**Hand-over after the visit: self-travelling irrigation cart**

The customer is a growers' cooperative that owns its irrigation equipment and mends it in its own workshop. Crews now shift sprinkler pipes by hand, day and night. They want a wheeled cart that carries a rain gun, drags its supply hose and moves itself along a crop lane unattended. Expect 100 carts a year.

What they need:

- A run of 200 m, at a travel speed that can be set from 12 to 40 m/h.
- The wet hose drags with up to 3 kN at the end of a run.
- Water reaches the cart at 3.5 to 6.5 bar and 15 to 23 m³/h, through a hose with a 2 inch cam coupling. The gun should get 2 to 5 bar and throw at least 25 m.
- The water comes from canals, with silt and weed. Wet parts must hold a 9 bar test.
- There is no mains at the field. A tractor can be parked at the lane's end.
- The cart must stop by itself at the end of the run. The pump keeps running and must not be shut off against a closed line.
- One person sets up a run with the pump off, and can clear the lane by hand if the pump fails.
- If the hose snags, the repair should be one cheap part.
- Water must leave at least 2 m above the ground, to clear the crop. The shed door is 2.6 m high and the field gates are 1.3 m wide.
- Dry mass below 260 kg. It is towed by a 3/4 inch drawbar pin.
- It stands outdoors all season. Wearing parts should be ones that a local dealer stocks.

The cooperative will pay if our works cost stays near 2,400 US dollars. Processes and suppliers are open.

The designer's answer:

**What the lane asks for**

- Travel takes little power: 3 kN × 40 m/h ÷ 3600 = 33 W. The difficulty is a large pull at a very low speed.
- A 14 mm main nozzle and an 8 mm drive nozzle (204 mm² together) pass 14.7 m³/h at 2 bar and 23 m³/h at 5 bar, before losses.
- Their thrust at 5 bar is 2 × 0.5 × 204 = 204 N. With the gun's elbow 2.13 m up, that is at most 435 N m of tipping.

**Decisions**

1. **Pull on a rope, not through the wheels.** At the 260 kg limit the cart weighs 2.55 kN. Driven wheels would need a friction of 1.2 to pull 3 kN, which no field gives. The cart therefore winds in an anchored rope, and all four wheels roll free.

2. **A water turbine drives the winch.** A battery would have to supply up to 3 kN × 200 m = 167 Wh, or nearly 0.5 kWh through gearing of 35 % efficiency, and be charged for every run. The water is there already. At 15 m³/h the cast nozzle, about 325 mm² after draft, gives a 13 m/s jet and costs 0.8 bar. The water then goes on to the gun. The runner is 180 mm across, with ten rolled vanes, all stainless.

3. **Belt, worm and chain in series.**
   - The drum needs 3 kN × 0.137 m = 410 N m on the top layer. I take 440 with brake and drag.
   - Three belt steps, a bought 100:1 worm gearbox and a 12 to 66 tooth chain give 2750, 1859 or 1221:1. At 35 % efficiency the turbine must give 0.46, 0.68 or 1.03 N m. I estimate 3 N m stalled.
   - One fixed 1221:1 with throttling would need the full 1.03 N m at 12 m/h too, so hose drag would upset a slow run more.
   - The gearbox sees 440 ÷ 5.5 = 80 N m and is rated for 135. The worm holds the rope when the water stops.

4. **A drum 210 mm wide with seven layers.** Seven layers of 42 turns at a mean 0.776 m hold 228 m of 5 mm rope if wound perfectly. Four layers would halve the speed drift but need a 360 mm drum. With the clutch beside it, that widens the box by some 150 mm and the cart to about 1.28 m, too tight for a 1.3 m gate. With the drawbar straight, the rope leaves within about 3° of square (102 mm in 1860), so I leave out a level wind.

5. **A dog clutch, because a worm cannot be driven backwards.**
   - Five turns of a handwheel draw two sprung dogs back by 10 mm, out of a slotted disc, and the rope pulls off against a light brake. With the dogs in, a removable crank winds rope in while they ratchet.
   - Each dog slides in the drum's flange and in a guide close to the disc. With 720 N m on one dog, the force is 8.5 kN, and bending at its pin hole is 0.30 × 8470 × 41 ÷ 560 = 186 MPa. S355 bar this thick yields at 345 MPa, so it carries that.

6. **One M6 bolt is the fuse.** It joins disc and chain wheel at 60 mm radius and should shear at 600 to 720 N m. That leaves 720 ÷ 5.5 = 131 N m at the gearbox and 6.5 kN on a 15 kN rope.

7. **The rope steers.** It runs between two grooved rollers three quarters of the way out along a 1220 mm drawbar. The drawbar turns a yoke through ±40°, and two tie rods turn the front wheels. Fixed front wheels would have to scuff sideways to follow the rope. Kingpins and steering pivot are ground shoulder screws in sintered bronze bushes.

8. **Stop by diverting, not closing.** A closing valve would shut the pump in. Instead a clamp on the rope pushes back a lever on the drawbar. A push-pull cable then turns a plug valve by 90°, and the water bypasses the runner to the gun.

9. **Box frame of 50.8 mm tube.**
   - Bottom rails are 2 mm S355, because they reach forward to the front axle. With a tyre's full 200 kg on each side, each rail is bent by 1.96 kN × 0.405 m = 0.79 kN m, about 156 MPa at its drain hole. Top tubes are 1.6 mm S235.
   - The rear track is 830 mm. A 200 kg cart resists tipping with 1.96 kN × 0.415 m = 813 N m, against 435 from the jets. The front track is 1000 mm, so that the steered wheels clear the nose.

10. **Pipework is one bolted-in unit.** Inlet, turbine cover, manifold and riser socket are welded and galvanised together. Its stand leads the hose's drag into a cross tube. A gate valve passes water round the turbine to trim the speed within each belt step.

**Making a hundred a year within the cost aim**

- Plates, brackets, chain wheel and panels: laser-cut, and folded where needed. No press tools.
- Frame tubes: sawn, mitred, welded in a jig and painted.
- Turbine casing and large pulley: A356, sand-cast. A die would put its whole cost on few carts. The casing has 8 mm walls and 2° draft, and needs one core.
- Wheel hubs: sand-cast iron, turned.
- Roller pins, sleeves and rollers: turned from bar or tube; pins and rollers zinc-plated.
- Turbine shaft and diverter plug: turned stainless.
- Bought: gearbox, chain, link belt, pillow blocks, 6005 and 6204 sealed bearings, face seal, wheels, gun, valve, gauge, trip cable and ropes.

**Lines and hoses**

There is no wiring. The haul rope runs from under the drum through a four-roller fairlead and above the drawbar. The trip cable runs below drawbar and frame. A 38 mm hose carries the trimmed water to the manifold.

**Assembly, and getting back in**

1. Weld and paint the frame; fit bushes, knuckles, yoke and hubs.
2. Fit drawbar, trip lever and the cable's front end.
3. Build drum and clutch on their shaft and bolt them on the pedestals; add brake, gearbox and chain.
4. Slide the water unit in from the rear; close the link belt and set its idler.
5. Wind on the rope; fit panels, nose and fairlead.
6. Fit wheels, crank, handwheel, riser, gun and coupling.

The strainer pulls out once the hose is off. The shear bolt is behind the far front panel, which comes off after the handwheel.

**Check against the brief**

- 200 m run: met by calculation. The rope loses 1.9 m up to the guide rollers, 3 m before the anchor and two turns left on the drum, so that a 200 m rope would fall some 6 m short. It is therefore 210 m long: 210 − 1.9 − 3 − 1.4 = 203.7 m of run. The drum has room for it, even unevenly wound: its flanges stand (340 − 278) ÷ 2 = 31 mm above the seventh layer.
- 12 to 40 m/h: missed in one corner. At 15 m³/h and the full 3 kN I estimate 35 m/h. Lighter pull or more water brings 40. To reach it in that corner too, the turbine's nozzle must be narrower, for a faster jet; the width is to be found on a trial casting. By estimate a jet 40 ÷ 35 times as fast is enough, and costs 0.8 × (40 ÷ 35)² = 1.04 bar. The slow end at 23 m³/h and a light pull is to be tested, since the speed valve must then pass well over half the water.
- 3 kN pull: to be tested; rope, clutch and gearbox carry it by calculation.
- Supply and gun pressure: at 15 m³/h, 2 + 0.8 + 0.2 bar of lift leaves 0.5 bar for friction, but only 0.26 with the narrower nozzle. At 23 m³/h the speed valve must then pass 23 − 15 × 35 ÷ 40 = 9.9 m³/h, over two fifths, to keep the nozzle at 0.8 bar; 6.5 − 5 − 0.8 − 0.2 leaves 0.5 bar. The friction is to be worked out before release, then tested.
- 25 m throw, 9 bar: to be tested.
- Silt and weed: a 2 mm strainer guards the runner; finer silt passes. Seal wear, and how soon weed blocks the strainer, are to be tested.
- No mains, coupling, tow pin: met, by water drive, a 2 inch cam adapter and a 26 mm eye for the 19 mm pin.
- Self-stop with the pump running: met in layout; trip force to be tested.
- One-person set-up: effort to be tested. Clearing by hand: only with the hose uncoupled, since its full drag would need 410 ÷ 0.14 = 2.9 kN at the crank. The effort for the cart alone is to be tested. The hose then still lies in the lane: may the crew drain it and roll it up separately?
- Snagged hose costs one bolt: shear torque to be tested. Above 135 × 5.5 = 742 N m it overloads the gearbox, and the bolt must sit closer in. The inlet's stand and cross tube are yet to be worked out for 6.5 kN.
- Outlet above 2 m: met, 2.29 m at the main nozzle and 2.18 m at the drive nozzle. Door: met, 2.34 m with the gun's arm up. Gate: met, 1.13 m over the front stub axles with the wheels straight.
- Mass: estimated at 200 to 230 kg; to be weighed.
- Outdoor use, stocked wearing parts: bearings, belt, chain and seal are standard; coatings to be proved in use. Brake lining, rope rollers, clutch dogs and disc, chain wheel and its bronze bushes are our own parts: can the cooperative make or store spares?
- Cost: not costed; to be done before release. Laser work, sand castings and bought gearing serve it.

Weak spots still open:

- There is no governor. From first to last layer the same drum speed gives 24 % more travel (136.5 ÷ 110.5). Is that even enough for the crop, or must a governor be added?
- Without a level wind, the rope may pile unevenly; if it does on trial, one must be fitted.
- After the stop, the gun goes on watering one place until someone comes. The cooperative must say how long it may.
- The trip lever's foot hangs about 90 mm above level ground. Are the lanes smooth enough, or must it be shorter?

I have yet to put the narrower nozzle into the model that follows. It holds up the model's release: the series casings can't be cast before a trial casting has settled the nozzle.

design.py (build123d, millimetres) builds the pieces and their assembly, and ends with product, the parts list, where each made piece names the folder of its shop programs. Its other words: bodies: what moves as one, the first standing still; joins: how the copies of a body hold; joints: a tree, each at 0 in the pose drawn; flexible: thin and springy; stops: copies that meet at the end of a range; loops: pins that close a linkage; couples: gears, screws, belts and cables; followers: pushed along until they touch; rolls: how it runs on the floor; springs: their two ends; cables: drawn only; order: each copy with the way it comes from, and how far; show: about six seconds of the product at work; comes_out: pulls right out; along: threaded on before the wire is fixed; slings: cloth or cord fast to two bodies; in_place: wound, tied or threaded where it sits; yearly: how many are made in a year; spec: the ratings, loads, sizes and flows of such a product; drives: what moves each axis; unit: two parts of one bought reducer or screw. Part 1 of 5:

FILE: design.py
"""Travelling irrigation cart: a water turbine winds in an anchored rope, the drawbar steers along it, and a rain gun waters the lane.
The front is -x; "near" is the side at -y, "far" the side at +y; x = 0 is the front of the box."""
import math
from functools import cache

from build123d import *


# ---- Stock
SKIN, THIN, LIGHT, MEDIUM, STOUT, HEAVY, THICK = 0.91, 3.04, 4.76, 6.35, 7.94, 9.53, 12.7  # sheet and plate
TUBE, TUBE_WALL, ROOF_WALL, TUBE_R = 50.8, 2, 1.6, 4
HALF = TUBE / 2
PIPE, PIPE_WALL = 60.3, 3.2  # 2 inch water pipe
G2, G1_5, G_PITCH = 59.614, 47.803, 2.309  # ISO 228 G2 and G1 1/2
G1_4, G1_4_PITCH, G1_4_CORE = 13.157, 1.337, 11.8  # ISO 228 G1/4
PITCH = {5: 0.8, 6: 1, 8: 1.25, 10: 1.5, 12: 1.75, 14: 2, 16: 2, 20: 2.5, G1_4: G1_4_PITCH}
CLEAR = {6: 6.6, 8: 9, 10: 11, 14: 15.5}
BEND_R = {SKIN: 1.3, LIGHT: 5}
END_PLAY, WELD_PLAY = 0.1, 1.2  # between turned faces, and in a welded fork
PRESS = 0.02  # seats are that much under size

# ---- Frame
BOX_L, BOX_W, FLOOR_Z = 1450, 570, 270  # the box is as high as it is wide
DECK_Z, ROOF_Z = FLOOR_Z + TUBE, FLOOR_Z + BOX_W
SIDE_Y, RAIL_Y = BOX_W / 2, BOX_W / 2 - HALF
STILE_L, BAY_L = BOX_W - 2 * TUBE, (BOX_L - 3 * TUBE) / 2
POST_XS = (HALF, BOX_L / 2, BOX_L - HALF)
VENT_D, VENT_AT = 8, -50  # lets the air out of a stile while it is welded
FRONT_X, REAR_X, AXLE_Z = -380, 1345, 225
FRONT_TRACK, REAR_TRACK = 1000, 830
RISER_X = 830
BED_XS = (410, 610)
STAND_X = 1330
RAIL_X = FRONT_X + HALF + LIGHT  # the bottom rails begin on the axle beams' doublers
BOTTOM_RAIL_L = BOX_L - HALF - RAIL_X
RAIL_DRAIN_XS = (*POST_XS[:2], POST_XS[2] - 14)  # under each stile, clear of the mitre
DOUBLER_W, GUSSET_L, GUSSET_TOE = 70, 110, 6
LUG_X, LUG_W, LUG_H, LUG_EYE, LUG_HOLE = 5, 42, 50, (13, 36), 10
COLLAR_W, COLLAR_Z, COLLAR_HOLE = 90, 794, PIPE + 1.7  # on the nipple's plain length, 10 below the riser's seam
HANGER_W, HANGER_R = 120, 34

# ---- Panels and nose
INSET, PANEL_GAP, PANEL_LIP, LIP_SHORT = 3, 2, 15, 42
TAB, TAB_HOLE = 36, 20
ARCH_R = 145
FAR_ARCH_R, FAR_ARCH_STEP = 30, (95, 26)  # close round the far bearing and its pedestal
RISER_HOLE, INLET_HOLE, GAUGE_WINDOW, VALVE_HOLE = 68, 86, 60, 78  # the tail panel comes off over the cam adapter
NOSE_L, NOSE_TOP, KNEE_Z, NOSE_GAP = 300, 60, 550, 1
NOSE_Z = DECK_Z + NOSE_GAP
NOSE_H, KNEE = ROOF_Z - NOSE_Z, KNEE_Z - NOSE_Z
NOSE_W = BOX_W - 2 * SKIN
NOSE_LINE = [(-NOSE_L + SKIN / 2, 0), (-NOSE_L + SKIN / 2, KNEE), (-NOSE_TOP, NOSE_H - SKIN / 2), (-NOSE_GAP, NOSE_H - SKIN / 2)]
WINDOW_W, WINDOW_H, WINDOW_R = 270, 178, 30
NOSE_SCREW_ZS = (370, 770)
SLASH_X, SLASH_W = -57, 20
SLASHES = [((-240, 140), 320), ((-205, 160), 283), ((-185, 163), 246)]  # each vent's tip, and the height of its heel

# ---- Front axle and steering
BEAM_H, BEAM_GAP, BEAM_END = 101.6, 140, 405
BEAM_Z, BEAM_Y = DECK_Z - BEAM_H / 2, BEAM_GAP / 2 + MEDIUM
BEAM_L = BEAM_END - MEDIUM - BEAM_Y
BEAM_SLOT_Y, BEAM_SLOT = 290, (28, 50, 8)
BEAM_DRAIN_AT, BEAM_DRAIN = 10, 12  # a notch in the foot of each cap
LEG_L = 80
KING_Y, PIN_D, PIN_THREAD = 375, 20, 16
SLEEVE_D, SLEEVE_HOLE = 38.1, 38.5
BUSH_D, BUSH_L, BUSH_FLANGE, BUSH_T = 24, 20, 28, 2
PIVOT_X, TIE_X, PITCH_X, TIE_Y, STEER = -455, -570, -795, 360, 40
YOKE_Z, BALL_W, SPACER_L, SPACER_D, SPACER_BORE = 183, 16, 18.5, 19.05, 12.5
YOKE_GAP, YOKE_HOLE = 2 * (BALL_W + SPACER_L), 12.3
ARM_Z = YOKE_Z + SPACER_L  # underside of the steering arms
KINGPIN_L, PIVOT_PIN_L, PITCH_PIN_L, PITCH_PIN_D = 130, 80, 65, 16
KING_LUG_Z = ARM_Z + KINGPIN_L - 2 * END_PLAY
KING_SLEEVE_L = KING_LUG_Z - ARM_Z - HEAVY - 2 * BUSH_T - WELD_PLAY
PIVOT_SLEEVE_L = YOKE_GAP - 2 * BUSH_T - WELD_PLAY
PIVOT_PLATE_ZS = (YOKE_Z - 16 - MEDIUM, YOKE_Z + 16)
WEB_Y, WEB_W, WEB_ZS = 42, 60, (195, 347)
LUG_R = 23
PITCH_SLEEVE_D, PITCH_SLEEVE_BORE, CHEEK_GAP = 25.4, 16.5, 58.4
PITCH_SLEEVE_L = CHEEK_GAP - WELD_PLAY
STRAP_W, STRAP_PIVOT_R = CHEEK_GAP + 2 * MEDIUM, 28
STOP_FLAT = (52, 72)  # behind the pivot, where the upper strap's tail lies flat against a beam's cap
CHEEK_L, CHEEK_NOSE, LOWER_STRAP_BACK = 120, 32, 45
BAR_RISE, BAR_MOST = 5, 45  # the drawbar on its stay, and lifted against the upper strap
STRAP_LIP = HALF / math.sin(math.radians(BAR_MOST)) - YOKE_GAP / 2 / math.tan(math.radians(BAR_MOST))
ROD_END_H, TIE_ROD_D, TIE_THREAD_L, TIE_ENGAGED = 50, 15.875, 30, 18
TIE_ROD_L = TIE_Y - 2 * (ROD_END_H - TIE_ENGAGED)

# ---- Wheels, measured outward from the tyre's middle plane
TYRE_D, TYRE_W, RIM_D, RIM_W, LUGS = 450, 112, 254, 70, 15
DISC_Z, DISC_T, WHEEL_PCD, WHEEL_BOLTS, HUB_PILOT = 12, 3, 150, 5, 60
HUB_D, HUB_ZS, HUB_FLANGE_D, HUB_FLANGE_T = 58, (-53, 41), 172, 8
SEAT_D, CLIP_GROOVE, CLIP_SLOT, CLIP_T = 47, 49.5, 1.85, 1.75  # 6005 and 6204 bearings, DIN 472 circlip
HUB_BEARING_W, HUB_BEARING_ZS, JOURNAL_D = 12, (-50, 23), 25
STUB_Z = KING_Y + WEB_Y + HEAVY - FRONT_TRACK / 2
STUB_SPIGOT_D, STUB_SPIGOT_L, JOURNAL_END, AXLE_THREAD, STUB_THREAD = 30, 9, 34, 20, (37.5, 66)
AXLE_D, AXLE_WALL = 38.1, 3.9
AXLE_L = REAR_TRACK + 2 * STUB_Z
HUB_SPACER_D, HUB_SPACER_BORE, HUB_SPACER_L = 31.75, 25.4, HUB_BEARING_ZS[1] - HUB_BEARING_ZS[0] - HUB_BEARING_W

# ---- Drawbar, measured forward from its pin
BAR_L, BAR_TAIL, PITCH_HOLE, LEVER_HOLE = 1220, 25, 25.5, 10.2
EYE_L, EYE_W, EYE_AT, EYE_HOLE = 185, 44, 120, 26
POST_AT, POST_H, FLAT_W = 567, 112, 40
POST_OVERHANG = 15  # of the cap on the near side: the stay passes outside the taut rope's sweep
STAY_LUG_R, STAY_LUG_H, STAY_LUG_Y = 13, 13, MEDIUM / 2 - HALF - LIGHT - POST_OVERHANG
CABLE_STOP_R, CABLE_STOP_DROP, CABLE_STOP_TILT = 14, 22, 15
LEVER_AT, LEVER_LEAN, LEVER_TOP, LEVER_FOOT, RUNG_ZS, CABLE_RUNG_Z = 922, 12, 187, 172, (170, 134), -155
FRICTION_T, RUNG_D, RUNG_THREAD, ROD_HOLE, RUNG_JOURNAL = 2, 15.875, 15, 5.2, 8.6
LEVER_SLEEVE_L, LEVER_STOP_L = TUBE + 4, 30
LEVER_SPRING, LEVER_SPRINGS = (20, 10.2, 0.8, 1.35, 1), 5  # DIN 2093 B: outside, bore, thickness, free and fitted height; 660 N
RUNG_L = LEVER_SLEEVE_L + 2 * FRICTION_T
GUIDE_D, GUIDE_ROOT, GUIDE_GROOVE_R = 34.925, 25, 3
ROPE_STOP_AT, ROPE_STOP_Z, ROPE_STOP_L, ROPE_STOP_W = 1135, -56, 150, 32
JAW_GAP, JAW_HEEL, JAW_GROOVE_Y, JAW_GROOVE_R, STOP_SCREW_L = 1, 4, -9, 2.6, 16
HOOK_PITCH, HOOK_H, HOOK_WALL, HOOK_LIP, HOOK_PLAY = 62, 54, 8, 10, 0.4

# ---- Trip cable: each end is a rod in a guide tube, which swivels in its bulkhead
CABLE_D, BULKHEAD_THREAD, BULKHEAD_PITCH, BULKHEAD_L, BULKHEAD_HEAD, BULKHEAD_HOLE = 4.8, 12, 1, 20, 12, 12.5
GUIDE_BALL_D, GUIDE_BALL_Z, GUIDE_TUBE_D, GUIDE_TUBE_L = 9, -18, 7, 95
ROD_D, ROD_TIP, LEVER_ROD_L, DIVERTER_ROD_L = 5, 14, 335, 120

# ---- Fairlead
FAIRLEAD_GAP, FAIRLEAD_W, FAIRLEAD_H, ROLLER_ZS = 240, 48, 160, (41, 103)
ROLLER_D, ROLLER_WALL, ROLLER_PIN_D, ROLLER_SEAT, ROLLER_BUSH_L, ROLLER_BUSH_T = 25.4, 4, 12.7, 19.05, 15.9, 3.2
CROSS_ROLLER_L, UPRIGHT_ROLLER_L, GUIDE_L = (gap - 2 * ROLLER_BUSH_T - 1 for gap in (FAIRLEAD_GAP, FAIRLEAD_H, RUNG_L))
UPRIGHT_X, UPRIGHT_Y, SHELF_L, SHELF_W = -330, 112, 300, 48
PIN_END = 16
CROSS_PIN_L, UPRIGHT_PIN_L = FAIRLEAD_GAP + 2 * HEAVY, FAIRLEAD_H + MEDIUM + 0.6

# ---- Winch
DRUM_X, BLOCK_H, BLOCK_BOLTS, BLOCK_FOOT, BLOCK_RING, BLOCK_SHORT = 147, 47.6, 127, 18, 42.9, 17.5  # pillow block UCP207
PEDESTAL_L, PEDESTAL_PAD = 182, (172, 44)
BLOCK_Z = DECK_Z + TUBE + THICK
DRUM_Z = BLOCK_Z + BLOCK_H
SHAFT_D, SHAFT_BORE, CRANK_Y, SQUARE, SQUARE_L, SQUARE_RUN_OUT, SQUARE_PILOT = 34.925, 35, -365, 24, 30, 9.525, 25
SQUARE_HOLE = SQUARE + 0.3
PLUNGER_D, PLUNGER_L, PLUNGER_BALL, PLUNGER_STROKE = 8, 16, 4.5, 1.5  # in the square, as in a socket wrench
DETENT_AT, DETENT_GROOVE, DETENT_W = 14, 27.5, 4
FLANGE_D, FLANGE_T = 340, MEDIUM
DRUM_W, BARREL_D, BARREL_WALL = 210, 215.9, 6.35  # the flanges stand outside the fairlead's upright rollers
FLANGE_Y = DRUM_W / 2 + FLANGE_T
ROPE_D, ROPE_PACK_D, ROPE_TAIL_R, BARREL_DRAIN_R = 5, 278, 120, 97  # 210 m of rope in 7 layers
GUARD_SLOPE, GUARD_GAP, GUARD_OVER, GUARD_RIM = 30, 2, 5, 22
DRUM_HUB_D, DRUM_HUB_L, DRUM_HUB_Y, SET_SCREW_IN = 57.15, 55, 127, 8
KEYS = {"drum": (10, 8, 50, 5), "sprocket": (8, 7, 25, 4), "pulley": (6, 6, 25, 3.5), "runner": (6, 6, 16, 3.5)}  # DIN 6885: width, height, length, depth in the shaft
KEY_ROOF = 0.3
CHAIN_P, CHAIN_ROLLER, WHEEL_TEETH, SPROCKET_TEETH, CHAIN_LINKS = 15.875, 10.16, 66, 12, 88  # 10B-1
SPOKES, SPOKE_W, SPOKE_DS, SPOKE_FILLET = 6, 20, (292, 150), 10
LIGHTENING_R, LIGHTENING_D = 50, 26
CRANK_R, CRANK_ANGLE, CRANK_BOSS_D, CRANK_BOSS_L, CRANK_ENDS = 140, 30, 44.45, 28, (26, 18)
BRAKE_X, BRAKE_W, BRAKE_BOLT_XS, BRAKE_Y, BRAKE_AT = 244, 78, (16, 60), -141, (40, 42)
BRAKE_Z, BRAKE_FOOT, BRAKE_H = DECK_Z + THICK, 135, 68
BRAKE_LINE = [(-BRAKE_FOOT, LIGHT / 2), (-LIGHT / 2, LIGHT / 2), (-LIGHT / 2, BRAKE_H)]
BRAKE_BARREL_D, BRAKE_HOLE, BRAKE_BARREL_L, BRAKE_BORE, BRAKE_BORE_L, BRAKE_PROUD = 31.75, 32, 60, 24, 48, 4
LINING_D, LINING_L, SPRING_D, SPRING_WIRE, SPRING_L, SPRING_FREE = 23.7, 22, 20, 2.5, 24, 32
KNOB_STUD = 30

# ---- Clutch: two sprung dogs reach through the far flange into a slotted disc, and ratchet over it when the crank winds in
DOG_R, DOG_D, DOG_HOLE, DOG_L, DOG_BEVEL, DOG_PHASE = 85, 22.225, 23, 100, 30, 30
CLUTCH_DISC_D, DOG_SLOTS, DOG_SLOT_ARC = 216, 8, 10
CLUTCH_TRAVEL, CARRIER_ROOM = 10, 11  # the handwheel, screwed home, draws the dogs that far; they could go that far
CARRIER_RS, CARRIER_HUB_D, CARRIER_BORE, CARRIER_HUB_L, CARRIER_AT, CLUTCH_PIN_AT = (36, 28), 50.8, 35.5, 38, 5, 29
CARRIER_Y = DRUM_HUB_Y + CARRIER_ROOM  # its hub's near end
DOG_GUIDE_D, DOG_GUIDE_L, DOG_BORE = 34.925, 22, 22.5  # each dog slides in a guide close to the disc and in the flange
DOG_GUIDE_Y = DRUM_HUB_Y + CARRIER_HUB_L + 2  # its near end: the carrier's hub slides in sideways between this and the drum's hub
GUIDE_LEG_KNEE, GUIDE_LEG_SHOULDER, GUIDE_LEG_FOOT, GUIDE_LEG_R = 30, 48, (50, 75), 6  # from the dog's axis; the foot stands over the barrel's wall
DOG_PIN_D, DOG_PIN_L, DOG_PIN_HOLE, DOG_PIN_SKEW = 6, 50, 6.3, 25  # skewed, so that a punch passes the guide's legs
DOG_PIN_Y = CARRIER_Y + CARRIER_AT + THICK / 2
CLUTCH_SPRING_D, CLUTCH_SPRING_WIRE, CLUTCH_SPRING_FREE = 28, 2, 48
CLUTCH_SPRING_L = CARRIER_Y + CARRIER_AT - FLANGE_Y
SET_COLLAR_D, SET_COLLAR_L, COLLAR_SCREW = 56, 16, (8, 10)  # DIN 705 A
WHEEL_BUSH_D, WHEEL_BUSH_L, WHEEL_BUSH_FLANGE, WHEEL_BUSH_T = 45, 11.1, 57.15, 3
SHEAR_R, SHEAR_HOLE = 60, 6.1  # one M6 8.8 bolt joins disc and chain wheel, and shears at 600 to 720 N m
SHEAR_Y = CARRIER_Y + CARRIER_HUB_L + SET_COLLAR_L + WHEEL_BUSH_L
CHAIN_Y, DOG_TIP_Y = SHEAR_Y + STOUT / 2, SHEAR_Y - 0.5
SHAFT_YS = (CRANK_Y, 300)
HANDWHEEL_D, HANDWHEEL_THREAD, HANDWHEEL_STUD, FRICTION_SCREW_Y = 160, 16, 40, 293
HANDWHEEL_Y, CLUTCH_TURN = SHAFT_YS[1] + CLUTCH_TRAVEL, -360 * CLUTCH_TRAVEL / PITCH[HANDWHEEL_THREAD]
STUD_TURNS = (HANDWHEEL_STUD - CLUTCH_TRAVEL) / PITCH[HANDWHEEL_THREAD]
CLUTCH_PIN_D, CLUTCH_PIN_L, CLUTCH_PIN_Y = 8, 50, CARRIER_Y + CLUTCH_PIN_AT
PUSH_ROD_D, PUSH_ROD_NOSE = 12.7, 9
PUSH_ROD_L, PUSH_BORE_L = HANDWHEEL_Y - HANDWHEEL_STUD - CLUTCH_PIN_Y + PUSH_ROD_NOSE, SHAFT_YS[1] - CLUTCH_PIN_Y + PUSH_ROD_NOSE + CARRIER_ROOM + 1
CROSS_SLOT_W = CLUTCH_PIN_D + 2
CROSS_SLOT_L, CROSS_SLOT_Y = CROSS_SLOT_W + CARRIER_ROOM, CLUTCH_PIN_Y - CARRIER_ROOM / 2
DRUM_KEY_YS = (-DRUM_HUB_Y + DRUM_HUB_L / 2, DRUM_HUB_Y - DRUM_HUB_L / 2)

# ---- Gearbox and belt: a size 63 worm gearbox
WORM_RATIO, WORM_CENTRES, GEARBOX_H, GEARBOX_W, GEARBOX_BOLTS, GEARBOX_OVERHANG = 100, 63, 72, 103, (100, 85), 66
OUTPUT_D, INPUT_D, INPUT_END = 25, 19, 141
GEARBOX_L, BED_W, BED_CORNER, BED_SLOT, BED_PACKER = 144, 110, 30, 25, (20, 80)
BED_Z = DECK_Z + THICK  # on packers, so that the chain clears the stile before it
JACK_LUG, JACK_Y, JACK_Z, JACK_GAP, JACK_L = (40, 30), 30, 17, 9, 35
GEARBOX_Y, GEARBOX_Z = CHAIN_Y - GEARBOX_OVERHANG, BED_Z + LIGHT + GEARBOX_H
WORM_Z = GEARBOX_Z + WORM_CENTRES
BELT_W, BELT_H, BELT_TOP, GROOVE_DEPTH, STEP_W = 10, 6, 2.5, 9.5, 14  # section Z
SMALL_PULLEY_DS, LARGE_PULLEY_DS, BELT_STEP = (50, 71, 100), (250, 240, 222), 1  # slow, middle and fast; the belt lies on the middle step
PULLEY_W = STEP_W * len(SMALL_PULLEY_DS)
PULLEY_HUB_D, PULLEY_HUB_L, PULLEY_WALL, PULLEY_SCREW_Z, WORM_KEY_Z = 42, 32, 6, 26, 16.5  # from the middle groove
PULLEY_SHIFT = 10  # as the gearbox is jacked back, the large pulley is shifted forward on the worm, into line
IDLER_D, IDLER_W, IDLER_HUB_L, IDLER_Z, IDLER_SLOT_ZS = 50, 44, 50, 386, (368, 404)  # inside the slack run, under the turbine's axis; it takes up more than one link of the belt


def pitch_radius(teeth):
    return CHAIN_P / 2 / math.sin(math.pi / teeth)


def chain_centres():
    """The distance between the shafts at which the chain's links close."""
    step, centres = pitch_radius(WHEEL_TEETH) - pitch_radius(SPROCKET_TEETH), 400
    for _ in range(20):
        a = math.asin(step / centres)
        centres = (CHAIN_LINKS - WHEEL_TEETH * (0.5 + a / math.pi) - SPROCKET_TEETH * (0.5 - a / math.pi)) * CHAIN_P / 2 / math.cos(a)
    return centres


CHAIN_C = chain_centres()
CHAIN_SLOPE = math.degrees(math.asin((GEARBOX_Z - DRUM_Z) / CHAIN_C))
GEARBOX_X = DRUM_X + CHAIN_C * math.cos(math.radians(CHAIN_SLOPE))
TURBINE_RPM = 1060
REDUCTIONS = [large / small * WORM_RATIO * WHEEL_TEETH / SPROCKET_TEETH for small, large in zip(SMALL_PULLEY_DS, LARGE_PULLEY_DS)]

# ---- Turbine, measured forward from the casing's joint face
TURBINE_Z, CHAMBER_R, CHAMBER_H, CASING_WALL, CASING_H, CASING_FLANGE, DRAFT, CAST_R = 600, 96, 40, 8, 51, 13, 2, 3
DIVERTER_AT, BYPASS_AT, BYPASS_W, PORT_D, BYPASS_PORT = (-95, -165), (0, -165), 36, 50, 36
JET_R, NOZZLE_W, NOZZLE_H = 82, 14, 25
FLANGE_RS = (128, 63, 58)  # round the chamber, the diverter and the bypass
CASING_BOLTS = [(116 * math.cos(math.radians(a)), 116 * math.sin(math.radians(a))) for a in (160, 115, 65, 20, -25)] + [(-122, -40), (-130, -105), (-146, -178), (-88, -216), (42, -188), (68, -122), (-47, -120)]
DRAIN_AT = (48, -70)
NECK_D, NECK_H, WEEP_BORE, WEEP_Z, WEEP_D = 62, 143, 40, 75, 5
RUNNER_D, RUNNER_ZS, RUNNER_HUB_D, RUNNER_HUB_Z, RUNNER_BORE = 180, (3, 36), 38.1, 12, 20
SEAL_SHAFT, SEAL_D, SEAL_W, SEAL_HEAD_D, SEAL_HEAD_L, SEAL_ROOM = 28, 43, 7.5, 47, 26.5, 53  # a rubber-bellows face seal at its working length; its seat as EN 12756
SEAL_Z, SEAL_GRIP = RUNNER_ZS[1] + SEAL_HEAD_L, 0.09  # bellows and cup are that much tight on the shaft and in the bore
TURBINE_BEARING_W, TURBINE_BEARING_ZS, TURBINE_JOURNAL, TURBINE_SPACER_D, TURBINE_SPACER_BORE = 14, (87, 123), 20, 28.575, 20.4
CLIP_Z = TURBINE_BEARING_ZS[1] + TURBINE_BEARING_W
TURBINE_SPACER_L = TURBINE_BEARING_ZS[1] - TURBINE_BEARING_ZS[0] - TURBINE_BEARING_W
PULLEY_SPACER_L = 8
PULLEY_START = CLIP_Z + PULLEY_SPACER_L
BELT_Z, PULLEY_END = PULLEY_START + PULLEY_W / 2, PULLEY_START + PULLEY_W
VANES, VANE_T, VANE_R, VANE_ARC, VANE_AT = 10, 1.9, 31, 72, 67
VANE_H, RUNNER_HUB_L = RUNNER_ZS[1] - THIN - RUNNER_ZS[0], RUNNER_ZS[1] - RUNNER_HUB_Z
RUNNER_KEY_Z, PULLEY_KEY_Z, END_THREAD, END_PLATE_D = 24, BELT_Z - 4, 18, 28
PLUG_BORE, PLUG_WALL, PLUG_END, PLUG_WINDOW, PLUG_PLAY = 62, 5, 8, (40, 30), 0.3
PLUG_GAP, SPINDLE_GAP, PLUG_RIM, PLUG_THRUST_D = 0.5, 0.02, 1, 30
BOSS_D, SPINDLE_D, SPINDLE_AF, RING_CORD, RING_SLOT = 56, 20, 13, 1.8, 2.5
SPINDLE_BUSH_D, SPINDLE_BUSH_L, SPINDLE_BUSH_T = 23, 16.5, 1.5  # a flanged acetal bush in each end of the boss, and the O-ring between them
RING_Z = CHAMBER_H + SPINDLE_BUSH_L - SPINDLE_BUSH_T + RING_SLOT / 2
BOSS_H = 2 * RING_Z - CHAMBER_H
DIVERTER_SWING, DIVERTER_ARM, DIVERTER_START, STOP_R, STOP_D, STOP_L, STOP_DEPTH = 90, 44, -45, 21, 6, 16, 10
DIVERTER_LEVER_Z = BOSS_H + SPINDLE_BUSH_T + PLUG_PLAY
SWIVEL_D, SWIVEL_L, SWIVEL_NECK, SWIVEL_NECK_L, SWIVEL_THREAD, SWIVEL_TAPPED, WIRE_Z = 12.7, 16, 8, 5.3, 8, 9, 7
GASKET_T, GASKET_FITTED = 3, 2.4

# ---- Pipework
MANIFOLD, MANIFOLD_WALL, MANIFOLD_R, MANIFOLD_TOP = 63.5, 3.2, 5, 735
FOOT, FOOT_BOLTS, BOLT_PAD = (70, 140), 110, (42, 140)
FOOT_Z = DECK_Z + THICK
STAND_Z = FOOT_Z + MEDIUM
COVER_X = RISER_X - MANIFOLD / 2  # the cover's back
JOINT_X = COVER_X - HEAVY - GASKET_FITTED
PORT_Y, INLET_Z, INLET_END, INLET_SKEW = -DIVERTER_AT[0], TURBINE_Z + DIVERTER_AT[1], 1480, 15  # the hose pulls on the cart's centre line
INLET_X, INLET_BEND_L = COVER_X + PORT_Y / math.tan(math.radians(INLET_SKEW)), PORT_Y / math.sin(math.radians(INLET_SKEW))
NIPPLE_L, PIPE_THREAD, NIPPLE_BORE = 50, 22, 50
SOCKET_D, SOCKET_L, SOCKET_Z = 69.85, 40, MANIFOLD_TOP + MEDIUM
RISER_Z = SOCKET_Z + SOCKET_L - PIPE_THREAD + NIPPLE_L
REDUCER_Z, REDUCER_L, GUN_NIPPLE_L, GUN_THREAD = 1835, 95, 95, 20
RISER_L = REDUCER_Z + PIPE_THREAD - NIPPLE_L - RISER_Z
GUN_Z = REDUCER_Z + REDUCER_L + GUN_NIPPLE_L - 2 * GUN_THREAD
GAUGE_X, GAUGE_BOSS_D, GAUGE_BOSS_L, GAUGE_SPIGOT, GAUGE_TAPPED, COCK_L, DIAL_Z = 1410, 22.225, 22, 16, 16, 34, 40.5
GAUGE_Z = INLET_Z + PIPE / 2 + GAUGE_BOSS_L + COCK_L
CABLE_TAB_Z, CABLE_TAB_AT = 275, (JOINT_X - DIVERTER_LEVER_Z - LIGHT - WIRE_Z - RISER_X + HALF, 0)
CABLE_TAB_Y = PORT_Y - DIVERTER_ARM * math.cos(math.radians(DIVERTER_START))  # the rod stands upright at both ends of its stroke
COUPLING_THREAD, COUPLING_SOCKET, COUPLING_L = 20, 22, 70
STRAINER_D, STRAINER_T, STRAINER_NECK, STRAINER_CONE = 60, 1, 12, (45.5, 20, 250)  # its rim lies on the cam adapter's mouth, under the hose coupler's gasket
DRAIN_Z, DRAIN_PLUG_L = STAND_Z + 18, 10

# ---- Speed valve: it leads water past the turbine, from the inlet to the manifold
VALVE_X, VALVE_Z, VALVE_L, VALVE_THREAD, VALVE_BORE = 1345, 640, 66, 18, 38
GATE_D, GATE_T, GATE_TRAVEL, STEM_D, STEM_LEAD, STEM_XS, STEM_COLLAR_X, VALVE_WHEEL_D = 44, 12, 40, 8, 4, (12, 125), 74, 72
BRANCH_D, BRANCH_BORE, BRANCH_HOLE, BRANCH_Z = 48.3, 40.9, 48.5, INLET_Z + 16  # 1 1/2 inch pipe
BRANCH_L = VALVE_Z - VALVE_L / 2 + VALVE_THREAD - BRANCH_Z
HOSE_D, HOSE_BORE, TAIL_BORE, TAIL_RISE, TAIL_NECK, TAIL_L, HOSE_CLIP_W = 48, 38, 31.75, 36, 30, 40, 20
HOSE_Z = VALVE_Z + VALVE_L / 2 + TAIL_RISE
RETURN_D, RETURN_L, RETURN_GROOVES = 38.1, 55, (24, 33, 42)
HOSE_XS = (RISER_X + MANIFOLD / 2 + RETURN_L - TAIL_L, VALVE_X - TAIL_NECK)

# ---- Rain gun, measured up from its socket
ELBOW_Z, TRAJECTORY, BARREL_L, NOZZLE_END, JET_D = 150, 22, 365, 420, 14
GUN_ARM_Z, GUN_ARM_RISE, GUN_ARM_L, GUN_ARM_SWING = 76, 17, 495, 10
DRIVE_JET_D, DRIVE_JET_Z, DRIVE_TUBE_D, DRIVE_TUBE_L, SPOON_R, SPOON_W, SPOON_SKEW = 8, 7, 14, 400, 45, 18, 35

BASE = (Align.CENTER, Align.CENTER, Align.MIN)
TOP = (Align.CENTER, Align.CENTER, Align.MAX)
X, Y, Z = Vector(1, 0, 0), Vector(0, 1, 0), Vector(0, 0, 1)


# ======== Shared features
def polar(radius, degrees):
    return (radius * math.cos(math.radians(degrees)), radius * math.sin(math.radians(degrees)))


def outline(points, plane=Plane.XY):
    with BuildSketch(plane) as sketch:
        with BuildLine():
            Polyline(*points, close=True)
        make_face()
    return sketch.sketch


def half_section(points):
    """The (radius, z) section of a turned piece."""
    return outline(points, Plane.XZ)


def belted(*discs):
    """The outline that a belt takes round discs (x, y, radius), given anticlockwise; one with a negative radius presses on its back."""
    normals = []
    for (x0, y0, r0), (x1, y1, r1) in zip(discs, discs[1:] + discs[:1]):
        normals.append(math.degrees(math.atan2(y1 - y0, x1 - x0) - math.acos((r0 - r1) / math.hypot(x1 - x0, y1 - y0))))
    on = lambda disc, angle: Vector(disc[:2]) + Vector(polar(disc[2], angle))
    with BuildSketch() as sketch:
        with BuildLine():
            for k, disc in enumerate(discs):
                before, after = normals[k - 1], normals[k]
                if disc[2]:
                    ThreePointArc(on(disc, before), on(disc, before + (after - before) % math.copysign(360, disc[2]) / 2), on(disc, after))
                Line(on(disc, after), on(discs[(k + 1) % len(discs)], after))
        make_face()
    return sketch.sketch


def folded(line, thickness, plane):
    """The section of a sheet whose middle follows the line, with its bends."""
    with BuildSketch(plane) as sketch:
        with BuildLine():
            FilletPolyline(*line, radius=BEND_R[thickness] + thickness / 2)
        trace(line_width=thickness)
    return sketch.sketch


def box_section(height=TUBE, width=TUBE, wall=TUBE_WALL, radius=TUBE_R, plane=Plane.YZ):
    with BuildSketch(plane) as sketch:
        RectangleRounded(width, height, radius)
        RectangleRounded(width - 2 * wall, height - 2 * wall, radius - wall, mode=Mode.SUBTRACT)
    return sketch.sketch


def ring_section(outside, bore, plane=Plane.XY):
    with BuildSketch(plane) as sketch:
        Circle(outside / 2)
        Circle(bore / 2, mode=Mode.SUBTRACT)
    return sketch.sketch


def sleeve_section(outside, bore, length, edge=0.5):
    """A plain sleeve from z = 0, with all four edges chamfered."""
    a, b = bore / 2, outside / 2
    return half_section([(a + edge, 0), (b - edge, 0), (b, edge), (b, length - edge), (b - edge, length), (a + edge, length), (a, length - edge), (a, edge)])


def threaded_end(d, shoulder, tip, pitch=None):
    """The section of a male thread from its shoulder to its tip, with relief and chamfer."""
    pitch, way = pitch or PITCH[d], math.copysign(1, tip - shoulder)
    root, relief = d / 2 - 0.7 * pitch, math.ceil(1.5 * pitch)
    return [(root, shoulder), (root, shoulder + way * relief), (d / 2, shoulder + way * relief), (d / 2, tip - way * 0.7 * pitch), (root, tip)]


def keyway_roof(bore, key):
    return bore / 2 + KEYS[key][1] - KEYS[key][3] + KEY_ROOF


def keyed_bore(bore, key, plane=Plane.XY):
    """A bore with its keyway toward +x."""
    with BuildSketch(plane) as sketch:
        Circle(bore / 2)
        Rectangle(keyway_roof(bore, key), KEYS[key][0], align=(Align.MIN, Align.CENTER))
    return sketch.sketch


def key_seat(shaft, key, z):
    """The floor of a keyway on the +x side of a shaft along z."""
    width, _, length, depth = KEYS[key]
    with BuildSketch(Plane((shaft / 2 - depth, 0, z), x_dir=Z, z_dir=X)) as sketch:
        SlotOverall(length, width)
    return sketch.sketch


def chain_teeth(teeth):
    """A chain wheel to ISO 606, with a tooth gap on +x."""
    p, seat, flank = pitch_radius(teeth), 0.505 * CHAIN_ROLLER + 0.1, 0.12 * CHAIN_ROLLER * (teeth + 2)
    tip_r, t = p + 0.22 * CHAIN_P, math.radians(65 - 45 / teeth)
    end = Vector(p - seat * math.cos(t), seat * math.sin(t))
    centre = Vector(p - (seat + flank) * math.cos(t), (seat + flank) * math.sin(t))
    turn = math.atan2(centre.Y, centre.X) - math.acos((centre.length ** 2 + tip_r ** 2 - flank ** 2) / (2 * centre.length * tip_r))
    tip = Vector(polar(tip_r, math.degrees(turn)))
    middle = centre + ((end + tip) / 2 - centre).normalized() * flank
    below = lambda v: Vector(v.X, -v.Y)
    with BuildSketch() as sketch:
        with BuildLine():
            for k in range(teeth):
                at = lambda v, ahead=0: v.rotate(Axis.Z, (k + ahead) * 360 / teeth)
                ThreePointArc(at(below(tip)), at(below(middle)), at(below(end)))
                ThreePointArc(at(below(end)), at(Vector(p - seat, 0)), at(end))
                ThreePointArc(at(end), at(middle), at(tip))
                Line(at(tip), at(below(tip), 1))
        make_face()
    return sketch.sketch


# ======== Frame: tubes lie along x, plates on z = 0
def mitre(x, way):
    """What a 45 degree saw cut takes off a rail's end; the long side is -y."""
    return outline([(x + way * TUBE, -TUBE), (x + way * TUBE, TUBE), (x - way * TUBE, TUBE)])


def mitred_rail(length):
    with BuildPart() as rail:
        extrude(box_section(wall=ROOF_WALL), amount=length / 2 + HALF, both=True)
        for way in (-1, 1):
            extrude(mitre(way * length / 2, way), amount=TUBE, both=True, mode=Mode.SUBTRACT)
    return rail.part


def make_top_rail():
    return mitred_rail(BOX_L - TUBE)


def make_end_rail():
    return mitred_rail(BOX_W - TUBE)


def make_bottom_rail():
    with BuildPart() as rail:
        extrude(box_section(), amount=BOTTOM_RAIL_L + HALF)
        extrude(mitre(BOTTOM_RAIL_L, 1), amount=TUBE, both=True, mode=Mode.SUBTRACT)
        with Locations(*[(x - RAIL_X, 0) for x in RAIL_DRAIN_XS]):
            Cylinder(VENT_D / 2, TUBE, mode=Mode.SUBTRACT)
    return rail.part


def make_beam_doubler():  # with the gussets it leads a rail's moment into the axle beam's top and floor
    with BuildPart() as doubler:
        with BuildSketch():
            RectangleRounded(DOUBLER_W, BEAM_H, 6)
        extrude(amount=LIGHT)
    return doubler.part


def make_rail_gusset():
    drop = BEAM_H - TUBE - TUBE_R
    with BuildPart() as gusset:
        extrude(outline([(0, -GUSSET_TOE), (0, -drop), (GUSSET_TOE, -drop), (GUSSET_L, -GUSSET_TOE), (GUSSET_L, 0), (GUSSET_TOE, 0)]), amount=THIN)
    return gusset.part


def make_stile():
    with BuildPart() as stile:
        extrude(box_section(wall=ROOF_WALL), amount=STILE_L / 2, both=True)
        with Locations((VENT_AT, 0)):
            Cylinder(VENT_D / 2, TUBE, align=BASE, mode=Mode.SUBTRACT)
    return stile.part


def make_pedestal():
    with BuildPart() as pedestal:
        extrude(box_section(), amount=PEDESTAL_L)
        with Locations(*[(DRUM_X - TUBE + way * BLOCK_BOLTS / 2, 0, HALF) for way in (-1, 1)]):
            Cylinder(CLEAR[14] / 2, 2 * TUBE_WALL, align=TOP, mode=Mode.SUBTRACT)  # room for the bolts' tips
    return pedestal.part


def tapped_pad(size, thickness, holes, d):
    with BuildPart() as pad:
        with BuildSketch():
            RectangleRounded(*size, 3)
            with Locations(*holes):
                Circle(d / 2, mode=Mode.SUBTRACT)
        extrude(amount=thickness)
    return pad.part


def make_bearing_pad():
    return tapped_pad(PEDESTAL_PAD, THICK, [(-BLOCK_BOLTS / 2, 0), (BLOCK_BOLTS / 2, 0)], 14)


def make_bolt_pad():
    return tapped_pad(BOLT_PAD, THICK, [(0, -FOOT_BOLTS / 2), (0, FOOT_BOLTS / 2)], 10)


def make_brake_seat():
    return tapped_pad((BRAKE_W, 36), THICK, [(x - BRAKE_W / 2, 0) for x in BRAKE_BOLT_XS], 8)


def make_panel_tab():
    with BuildPart() as tab:
        with BuildSketch() as flat:
            Rectangle(TAB, TAB, align=Align.MIN)
            fillet(flat.vertices().sort_by_distance((TAB, TAB))[0], TAB - TAB_HOLE)
            chamfer(flat.vertices().sort_by_distance((0, 0))[0], 5)
            with Locations((TAB_HOLE, TAB_HOLE)):
                Circle(3, mode=Mode.SUBTRACT)
        extrude(amount=MEDIUM)
    return tab.part


def make_gearbox_bed():  # the slots tension the chain
    with BuildPart() as bed:
        with BuildSketch():
            with Locations((sum(BED_XS) / 2 - GEARBOX_X, 0)):
                RectangleRounded(BED_XS[1] - BED_XS[0] + 30, BED_W, BED_CORNER)
            with GridLocations(*GEARBOX_BOLTS, 2, 2):
                SlotOverall(BED_SLOT, CLEAR[8], mode=Mode.SUBTRACT)
        extrude(amount=LIGHT)
    return bed.part


def make_bed_packer():
    with BuildPart() as packer:
        with BuildSketch():
            RectangleRounded(*BED_PACKER, 3)
        extrude(amount=THICK)
    return packer.part


def make_rope_guard():  # about the drum's axis; its edge stands closer to both rims than the rope is thick
    edge = FLANGE_D / 2 + GUARD_GAP
    foot = (BED_XS[0] - HALF - DRUM_X) / math.cos(math.radians(GUARD_SLOPE)) - THIN * math.tan(math.radians(GUARD_SLOPE))
    wide = 2 * (FLANGE_Y + GUARD_OVER)
    with BuildPart() as guard:
        with BuildSketch():
            with Locations(((edge + foot) / 2, 0)):
                RectangleRounded(foot - edge, wide, 3)
                with GridLocations(0, (wide - GUARD_RIM) / 2, 1, 2):
                    RectangleRounded(foot - edge - 2 * GUARD_RIM, (wide - 3 * GUARD_RIM) / 2, 10, mode=Mode.SUBTRACT)
        extrude(amount=THIN)
    return guard.part


def make_jack_lug():  # its screw tensions the chain and takes its pull
    with BuildPart() as lug:
        with BuildSketch() as flat:
            Rectangle(*JACK_LUG, align=(Align.CENTER, Align.MIN))
            fillet(flat.vertices().group_by(Axis.Y)[-1], 8)
            with Locations((0, JACK_Z)):
                Circle(5, mode=Mode.SUBTRACT)
        extrude(amount=THICK)
    return lug.part


def make_idler_post():  # its slot tensions the belt
    tight, slack = (z - DECK_Z for z in IDLER_SLOT_ZS)
    with BuildPart() as post:
        with BuildSketch():
            add(belted((-HALF, 0, 0), (HALF, 0, 0), (0, slack, 16)))
            add(belted((0, tight, CLEAR[10] / 2), (0, slack, CLEAR[10] / 2)), mode=Mode.SUBTRACT)
        extrude(amount=LIGHT)
    return post.part


def make_riser_collar():
    with BuildPart() as collar:
        with BuildSketch():
            Circle(COLLAR_W / 2)
            Rectangle(RISER_X - POST_XS[1] - HALF, COLLAR_W, align=(Align.MAX, Align.CENTER))
            Circle(COLLAR_HOLE / 2, mode=Mode.SUBTRACT)
        extrude(amount=LIGHT)
    return collar.part


def make_roof_lug():
    with BuildPart() as lug:
        with BuildSketch() as flat:
            Rectangle(LUG_W, LUG_H, align=Align.MIN)
            fillet(flat.vertices().group_by(Axis.Y)[-1], 6)
            with Locations(LUG_EYE):
                Circle(LUG_HOLE / 2, mode=Mode.SUBTRACT)
        extrude(amount=MEDIUM)
    return lug.part


def make_axle_hanger():
    drop = FLOOR_Z - AXLE_Z
    with BuildPart() as hanger:
        with BuildSketch():
            add(belted((0, 0, HANGER_R), (HANGER_W / 2, drop, 0), (-HANGER_W / 2, drop, 0)))
            Circle(SLEEVE_HOLE / 2, mode=Mode.SUBTRACT)
        extrude(amount=MEDIUM)
    return hanger.part


def make_rear_axle():
    with BuildPart() as axle:
        extrude(ring_section(AXLE_D, AXLE_D - 2 * AXLE_WALL), amount=AXLE_L / 2, both=True)
    return axle.part


def beam_slot():
    with BuildSketch(Plane((BEAM_SLOT_Y - BEAM_Y, HALF, 0), x_dir=X, z_dir=Y)) as slot:
        RectangleRounded(*BEAM_SLOT)
    return slot.sketch


def make_axle_beam():
    with BuildPart() as beam:
        extrude(box_section(BEAM_H), amount=BEAM_L)
        with Locations((KING_Y - BEAM_Y, 0)):
            Cylinder(SLEEVE_HOLE / 2, BEAM_H, mode=Mode.SUBTRACT)
        extrude(beam_slot(), amount=-TUBE_WALL, mode=Mode.SUBTRACT)
    return beam.part


def make_beam_cap():
    with BuildPart() as cap:
        with BuildSketch():
            RectangleRounded(TUBE, BEAM_H, TUBE_R)
            with Locations((BEAM_DRAIN_AT, -BEAM_H / 2)):
                SlotOverall(2 * BEAM_DRAIN, BEAM_DRAIN, rotation=90, mode=Mode.SUBTRACT)
        extrude(amount=MEDIUM)
    return cap.part


def make_axle_leg():
    with BuildPart() as leg:
        extrude(box_section(), amount=LEG_L)
    return leg.part


def make_pivot_plate():
    front, back = FRONT_X - HALF - PIVOT_X, FRONT_X + HALF - PIVOT_X
    with BuildPart() as plate:
        with BuildSketch():
            add(belted((0, 0, 30), (front, -BEAM_Y, 0), (back, -BEAM_Y, 0), (back, BEAM_Y, 0), (front, BEAM_Y, 0)))
            Circle(SLEEVE_HOLE / 2, mode=Mode.SUBTRACT)
        extrude(amount=MEDIUM)
    return plate.part


def sleeve(outside, bore, length):
    with BuildPart() as turned:
        revolve(sleeve_section(outside, bore, length))
    return turned.part


def make_kingpin_sleeve():
    return sleeve(SLEEVE_D, BUSH_D, KING_SLEEVE_L)


def make_pivot_sleeve():
    return sleeve(SLEEVE_D, BUSH_D, PIVOT_SLEEVE_L)


# ======== Panels: the outer face on z = 0, the lips folded up
LIP_LINE = [(-PANEL_LIP, SKIN / 2), (-SKIN / 2, SKIN / 2), (-SKIN / 2, PANEL_LIP)]
LIP_BACK = PANEL_GAP + BEND_R[SKIN] + SKIN  # from the frame to where a lip's bend begins
ARCH_AT = (TUBE + BAY_L / 2 - DRUM_X, DRUM_Z - FLOOR_Z - BOX_W / 2)


def near_arch():
    with BuildSketch() as arch:
        with Locations((ARCH_AT[0] - ARCH_R, ARCH_AT[1] + ARCH_R)):
            RectangleRounded(4 * ARCH_R, 4 * ARCH_R, ARCH_R, align=(Align.MIN, Align.MAX))
    return arch.sketch


def far_arch():
    with BuildSketch() as arch:
        with Locations((ARCH_AT[0] - FAR_ARCH_STEP[0], ARCH_AT[1] - FAR_ARCH_STEP[1])):
            RectangleRounded(2 * ARCH_R, ARCH_R, 6, align=(Align.MIN, Align.MAX))
        add(belted((*ARCH_AT, FAR_ARCH_R), (ARCH_AT[0], ARCH_AT[1] - 2 * FAR_ARCH_R, FAR_ARCH_R)))
    return arch.sketch


def panel_lips(width, arch=None):
    """Each lip: the way it faces in degrees, how far out the frame is, and where it starts and ends along that edge."""
    long, short, cut = width / 2 - LIP_SHORT, STILE_L / 2 - LIP_SHORT, arch and arch().bounding_box()
    return [(0, width / 2, cut.max.Y + 20 if arch else -short, short), (90, STILE_L / 2, -long, long),
            (180, width / 2, -short, short), (270, STILE_L / 2, -long, cut.min.X - 35 if arch else long)]


def panel_face(width, holes=(), arch=None):
    with BuildSketch() as face:
        RectangleRounded(width - 2 * LIP_BACK, STILE_L - 2 * LIP_BACK, 3)
        with GridLocations(width - 2 * TAB_HOLE, STILE_L - 2 * TAB_HOLE, 2, 2):
            Circle(CLEAR[6] / 2 + 0.5, mode=Mode.SUBTRACT)
        for x, y, d in holes:
            with Locations((x, y)):
                Circle(d / 2, mode=Mode.SUBTRACT)
        if arch:
            add(arch(), mode=Mode.SUBTRACT)
    return face.sketch


def panel(width, holes=(), arch=None):
    with BuildPart() as pan:
        extrude(panel_face(width, holes, arch), amount=SKIN)
        for angle, reach, start, end in panel_lips(width, arch):
            out = Vector(polar(1, angle))
            edge = Plane(out * (reach - PANEL_GAP) + Z.cross(out) * end, x_dir=out, z_dir=out.cross(Z))
            extrude(folded(LIP_LINE, SKIN, edge), amount=end - start, dir=edge.z_dir)
    return pan.part


ROOF_HOLES = [(RISER_X - BOX_L + TUBE + BAY_L / 2, 0, RISER_HOLE)]
TAIL_HOLES = [(0, z - FLOOR_Z - SIDE_Y, d) for z, d in ((INLET_Z, INLET_HOLE), (GAUGE_Z + DIAL_Z, GAUGE_WINDOW), (VALVE_Z, VALVE_HOLE))]


def make_plain_panel():
    return panel(BAY_L)


def make_near_arch_panel():
    return panel(BAY_L, arch=near_arch)

def make_far_arch_panel():  # guards clutch and chain
    with BuildPart() as pan:
        mirror(panel(BAY_L, arch=far_arch), about=Plane.YZ)
    return pan.part


def make_riser_panel():
    return panel(BAY_L, ROOF_HOLES)


def make_tail_panel():
    return panel(STILE_L, TAIL_HOLES)


def nose_window():
    with BuildSketch() as window:
        RectangleRounded(2 * WINDOW_H, WINDOW_W, WINDOW_R)
    return window.sketch


def make_nose_skin():
    with BuildPart() as skin:
        extrude(folded(NOSE_LINE, SKIN, Plane.XZ), amount=NOSE_W / 2, both=True, dir=Y)
        extrude(Plane((-NOSE_L, 0, 0), x_dir=Z, z_dir=X) * nose_window(), amount=SKIN, mode=Mode.SUBTRACT)
    return skin.part


def make_nose_side():
    with BuildPart() as side:
        with BuildSketch():
            add(outline([(-NOSE_GAP, 0), (-NOSE_GAP, NOSE_H), (-NOSE_TOP, NOSE_H), (-NOSE_L, KNEE), (-NOSE_L, 0)]))
            for (x, z), heel in SLASHES:
                add(belted((x, z, 1), (SLASH_X, heel - SLASH_W, 1), (SLASH_X, heel, 1)), mode=Mode.SUBTRACT)
            with Locations(*[(-TAB_HOLE, z - NOSE_Z) for z in NOSE_SCREW_ZS]):
                Circle(CLEAR[6] / 2 + 0.5, mode=Mode.SUBTRACT)
        extrude(amount=SKIN)
    return side.part


# ======== Fairlead
def make_fairlead_cheek():
    with BuildPart() as cheek:
        with BuildSketch() as flat:
            Rectangle(FAIRLEAD_W, FAIRLEAD_H, align=(Align.CENTER, Align.MIN))
            fillet(flat.vertices().group_by(Axis.Y)[-1], 8)
            with Locations(*[(0, z) for z in ROLLER_ZS]):
                Circle(ROLLER_PIN_D / 2 + 0.15, mode=Mode.SUBTRACT)
        extrude(amount=HEAVY)
    return cheek.part


def make_roller_shelf():
    with BuildPart() as shelf:
        with BuildSketch() as flat:
            Rectangle(SHELF_W, SHELF_L, align=(Align.MIN, Align.CENTER))
            fillet(flat.vertices().group_by(Axis.X)[-1], 12)
            with Locations(*[(UPRIGHT_X - FRONT_X - HALF, side * UPRIGHT_Y) for side in (-1, 1)]):
                Circle(5.15, mode=Mode.SUBTRACT)
        extrude(amount=MEDIUM)
    return shelf.part


def make_roller_lug():  # holds an upright roller's pin at the top
    root, inner = FRONT_X - FAIRLEAD_W / 2 + 10 - UPRIGHT_X, FAIRLEAD_GAP / 2 - UPRIGHT_Y
    with BuildPart() as lug:
        with BuildSketch():
            add(belted((root, inner + HEAVY + 2, 0), (root, inner - 2, 0), (0, 0, 17)))
            Circle(ROLLER_PIN_D / 2 + 0.25, mode=Mode.SUBTRACT)
        extrude(amount=MEDIUM)
    return lug.part


def roller(length):
    outside, inside, seat = ROLLER_D / 2, ROLLER_D / 2 - ROLLER_WALL, ROLLER_SEAT / 2
    end = [(outside, 0), (seat + 0.5, 0), (seat, 0.5), (seat, ROLLER_BUSH_L), (inside, ROLLER_BUSH_L)]
    with BuildPart() as tube:
        revolve(half_section(end + [(r, length - z) for r, z in end[::-1]]))
    return tube.part


def make_cross_roller():
    return roller(CROSS_ROLLER_L)


def make_upright_roller():
    return roller(UPRIGHT_ROLLER_L)


def stud(d, length, thread, below, above):
    """A bar from z = 0 with a thread beyond each end."""
    with BuildPart() as bar:
        revolve(half_section([(0, -below), *threaded_end(thread, 0, -below)[::-1], (d / 2, 0), (d / 2, length), *threaded_end(thread, length, length + above), (0, length + above)]))
    return bar.part


def make_cross_roller_pin():
    return stud(ROLLER_PIN_D, CROSS_PIN_L, 10, PIN_END, PIN_END)


def make_upright_roller_pin():
    return stud(ROLLER_PIN_D, UPRIGHT_PIN_L, 10, PIN_END + 4, PIN_END)


# ======== Knuckles and hubs
def make_knuckle_web():
    with BuildPart() as web:
        with BuildSketch():
            with Locations((0, WEB_ZS[0] - AXLE_Z)):
                RectangleRounded(WEB_W, WEB_ZS[1] - WEB_ZS[0], 5, align=(Align.CENTER, Align.MIN))
            Circle(STUB_SPIGOT_D / 2 + 0.1, mode=Mode.SUBTRACT)
        extrude(amount=HEAVY)
    return web.part


def make_knuckle_lug():
    with BuildPart() as lug:
        with BuildSketch():
            Circle(LUG_R)
            Rectangle(2 * LUG_R, WEB_Y, align=(Align.CENTER, Align.MIN))
            Circle(PIN_D / 2 + 0.1, mode=Mode.SUBTRACT)
        extrude(amount=HEAVY)
    return lug.part


def make_steering_arm():
    end = (TIE_X - FRONT_X, TIE_Y - KING_Y)
    with BuildPart() as arm:
        with BuildSketch():
            add(belted((*end, 15), (0, 0, LUG_R)))
            Rectangle(2 * LUG_R, WEB_Y, align=(Align.CENTER, Align.MIN))
            Circle(PIN_THREAD / 2, mode=Mode.SUBTRACT)
            with Locations(end):
                Circle(6.1, mode=Mode.SUBTRACT)
        extrude(amount=HEAVY)
    return arm.part


def make_stub_axle():  # the journal takes two 6005 bearings, and a land beyond it centres the washer
    spigot, collar, step, journal = STUB_SPIGOT_D / 2, AXLE_D / 2, 15.5, JOURNAL_D / 2
    foot, seat, (shoulder, tip) = STUB_Z - STUB_SPIGOT_L, HUB_BEARING_ZS[0], STUB_THREAD
    with BuildPart() as stub:
        revolve(half_section([(0, foot), (spigot - 1, foot), (spigot, foot + 1), (spigot, STUB_Z), (collar, STUB_Z), (collar, seat - 6), (collar - 1, seat - 5), (step, seat - 5), (step, seat),
                              (journal, seat), (journal, JOURNAL_END - 0.5), (journal - 0.5, JOURNAL_END), (AXLE_THREAD / 2, JOURNAL_END), (AXLE_THREAD / 2, shoulder), *threaded_end(AXLE_THREAD, shoulder, tip), (0, tip)]))
    return stub.part


HUB_LIP_D, HUB_CLIP_Z = 41, HUB_BEARING_ZS[1] + HUB_BEARING_W


def make_wheel_hub():
    (inner, outer), seat, barrel, rim, pilot, back = HUB_ZS, (SEAT_D - PRESS) / 2, HUB_D / 2, HUB_FLANGE_D / 2, HUB_PILOT / 2, DISC_Z - HUB_FLANGE_T
    with BuildPart() as hub:
        revolve(half_section([(barrel - 1, inner), (barrel, inner + 1), (barrel, back - 4), (barrel + 4, back), (rim - 1, back), (rim, back + 1), (rim, DISC_Z - 1), (rim - 1, DISC_Z), (pilot, DISC_Z), (pilot, outer - 1), (pilot - 1, outer),
                              (seat + 1, outer), (seat, outer - 1), (seat, HUB_BEARING_ZS[0]), (HUB_LIP_D / 2, HUB_BEARING_ZS[0]), (HUB_LIP_D / 2, inner)]))
        with Locations((0, 0, HUB_CLIP_Z)):
            Cylinder(CLIP_GROOVE / 2, CLIP_SLOT, align=BASE, mode=Mode.SUBTRACT)
        with PolarLocations(WHEEL_PCD / 2, WHEEL_BOLTS):
            Cylinder(5, DISC_Z, align=BASE, mode=Mode.SUBTRACT)  # the bolts go in from behind, and stay as studs
    return hub.part


def make_hub_spacer():
    with BuildPart() as spacer:
        extrude(ring_section(HUB_SPACER_D, HUB_SPACER_BORE), amount=HUB_SPACER_L)
    return spacer.part


# ======== Yoke and tie rods, about the steering pivot
def strap_flat(front, pivot_hole, tail=False):
    flare = PITCH_X - PIVOT_X + CHEEK_L
    with BuildSketch() as flat:
        add(belted((front, STRAP_W / 2, 0), (front, -STRAP_W / 2, 0), (flare, -STRAP_W / 2, 0), (0, 0, STRAP_PIVOT_R), (flare, STRAP_W / 2, 0)))
        if tail:
            flank = [Vector(x, BEAM_GAP / 2).rotate(Axis.Z, -STEER) for x in STOP_FLAT]
            add(belted((0, 0, STRAP_PIVOT_R - 4), *[(p.X, -p.Y, 0) for p in flank], *[(p.X, p.Y, 0) for p in flank[::-1]]))
        Circle(pivot_hole / 2, mode=Mode.SUBTRACT)
        with Locations((TIE_X - PIVOT_X, 0)):
            Circle(YOKE_HOLE / 2, mode=Mode.SUBTRACT)
    return flat.sketch


def make_upper_strap():  # its tail ends the steering swing, its front edge the drawbar's lift
    with BuildPart() as strap:
        extrude(strap_flat(PITCH_X - PIVOT_X + STRAP_LIP, PIN_D + 0.2, tail=True), amount=HEAVY)
    return strap.part


def make_lower_strap():
    with BuildPart() as strap:
        extrude(strap_flat(PITCH_X - PIVOT_X + LOWER_STRAP_BACK, PIN_THREAD), amount=HEAVY)
    return strap.part


def yoke_cheek(hole):
    high = YOKE_GAP / 2
    with BuildPart() as cheek:
        with BuildSketch():
            add(belted((-CHEEK_NOSE + 20, 0, 20), (STRAP_LIP, -high, 0), (CHEEK_L, -high, 0), (CHEEK_L, high, 0), (STRAP_LIP, high, 0)))
            Circle(hole / 2, mode=Mode.SUBTRACT)
        extrude(amount=MEDIUM)
    return cheek.part


def make_pin_cheek():
    return yoke_cheek(PITCH_PIN_D + 0.2)


def make_nut_cheek():
    return yoke_cheek(12)


def make_ball_spacer():
    return sleeve(SPACER_D, SPACER_BORE, SPACER_L)


def make_tie_rod():  # screwed in or out of the rod ends to set 3 to 6 mm of toe-in
    return stud(TIE_ROD_D, TIE_ROD_L - 2 * TIE_THREAD_L, 12, TIE_THREAD_L, TIE_THREAD_L)


# ======== Drawbar and trip lever
def make_drawbar():
    with BuildPart() as bar:
        extrude(box_section(plane=Plane.YZ.offset(-BAR_L)), amount=BAR_L + BAR_TAIL)
        with Locations((0, 0), (-LEVER_AT, 0)):
            Cylinder(PITCH_HOLE / 2, TUBE, rotation=(90, 0, 0), mode=Mode.SUBTRACT)
    return bar.part


def make_pitch_sleeve():
    return sleeve(PITCH_SLEEVE_D, PITCH_SLEEVE_BORE, PITCH_SLEEVE_L)


def make_lever_sleeve():  # the trip lever's friction washers are clamped against its ends
    return sleeve(PITCH_SLEEVE_D, LEVER_HOLE, LEVER_SLEEVE_L)


def make_tube_cap():
    with BuildPart() as cap:
        with BuildSketch():
            RectangleRounded(TUBE, TUBE, TUBE_R)
        extrude(amount=LIGHT)
    return cap.part


def make_hitch_eye():  # a 3/4 inch drawbar pin tilts 25 degrees in it
    with BuildPart() as eye:
        with BuildSketch():
            add(belted((0, -EYE_W / 2, 0), (0, EYE_W / 2, 0), (-EYE_L + EYE_W / 2, 0, EYE_W / 2)))
            with Locations((-EYE_AT, 0)):
                Circle(EYE_HOLE / 2, mode=Mode.SUBTRACT)
        extrude(amount=HEAVY)
    return eye.part


def make_post_flat():
    with BuildPart() as flat:
        with BuildSketch():
            with Locations((0, -HALF + TUBE_R)):
                Rectangle(FLAT_W, POST_H + HALF - TUBE_R, align=(Align.CENTER, Align.MIN))
            with Locations((0, -6)):
                Circle(6, mode=Mode.SUBTRACT)  # plug weld
        extrude(amount=LIGHT)
    return flat.part


def make_post_cap():
    with BuildPart() as cap:
        with BuildSketch():
            with Locations((0, -POST_OVERHANG / 2)):
                RectangleRounded(FLAT_W, TUBE + 2 * LIGHT + POST_OVERHANG, 3)
        extrude(amount=HEAVY)
    return cap.part


def make_stay_lug():
    with BuildPart() as lug:
        with BuildSketch():
            add(belted((0, 0, STAY_LUG_R), (3 - FLAT_W / 2, -STAY_LUG_H, 0), (FLAT_W / 2 - 3, -STAY_LUG_H, 0)))
            Circle(LUG_HOLE / 2, mode=Mode.SUBTRACT)
        extrude(amount=MEDIUM)
    return lug.part


def make_cable_stop():  # the cable's bulkhead goes in from the side
    with BuildPart() as stop:
        with BuildSketch():
            add(belted((0, 0, CABLE_STOP_R), (HALF - TUBE_R, -CABLE_STOP_R, 0), (HALF - TUBE_R, CABLE_STOP_DROP, 0), (TUBE_R - HALF, CABLE_STOP_DROP, 0)))
            add(belted((0, 0, BULKHEAD_HOLE / 2), (TUBE, 0, BULKHEAD_HOLE / 2)), mode=Mode.SUBTRACT)
        extrude(amount=LIGHT)
    return stop.part


def make_lever_stop():  # about the lever's pivot; the far flat lies against one flank or the other
    nose, high = FLAT_W / 2 / math.cos(math.radians(LEVER_LEAN)), HALF - TUBE_R
    heel = nose + high * math.tan(math.radians(LEVER_LEAN))
    with BuildPart() as stop:
        extrude(outline([(nose, 0), (heel, -high), (nose + LEVER_STOP_L, -high), (nose + LEVER_STOP_L, high), (heel, high)]), amount=HEAVY)
    return stop.part
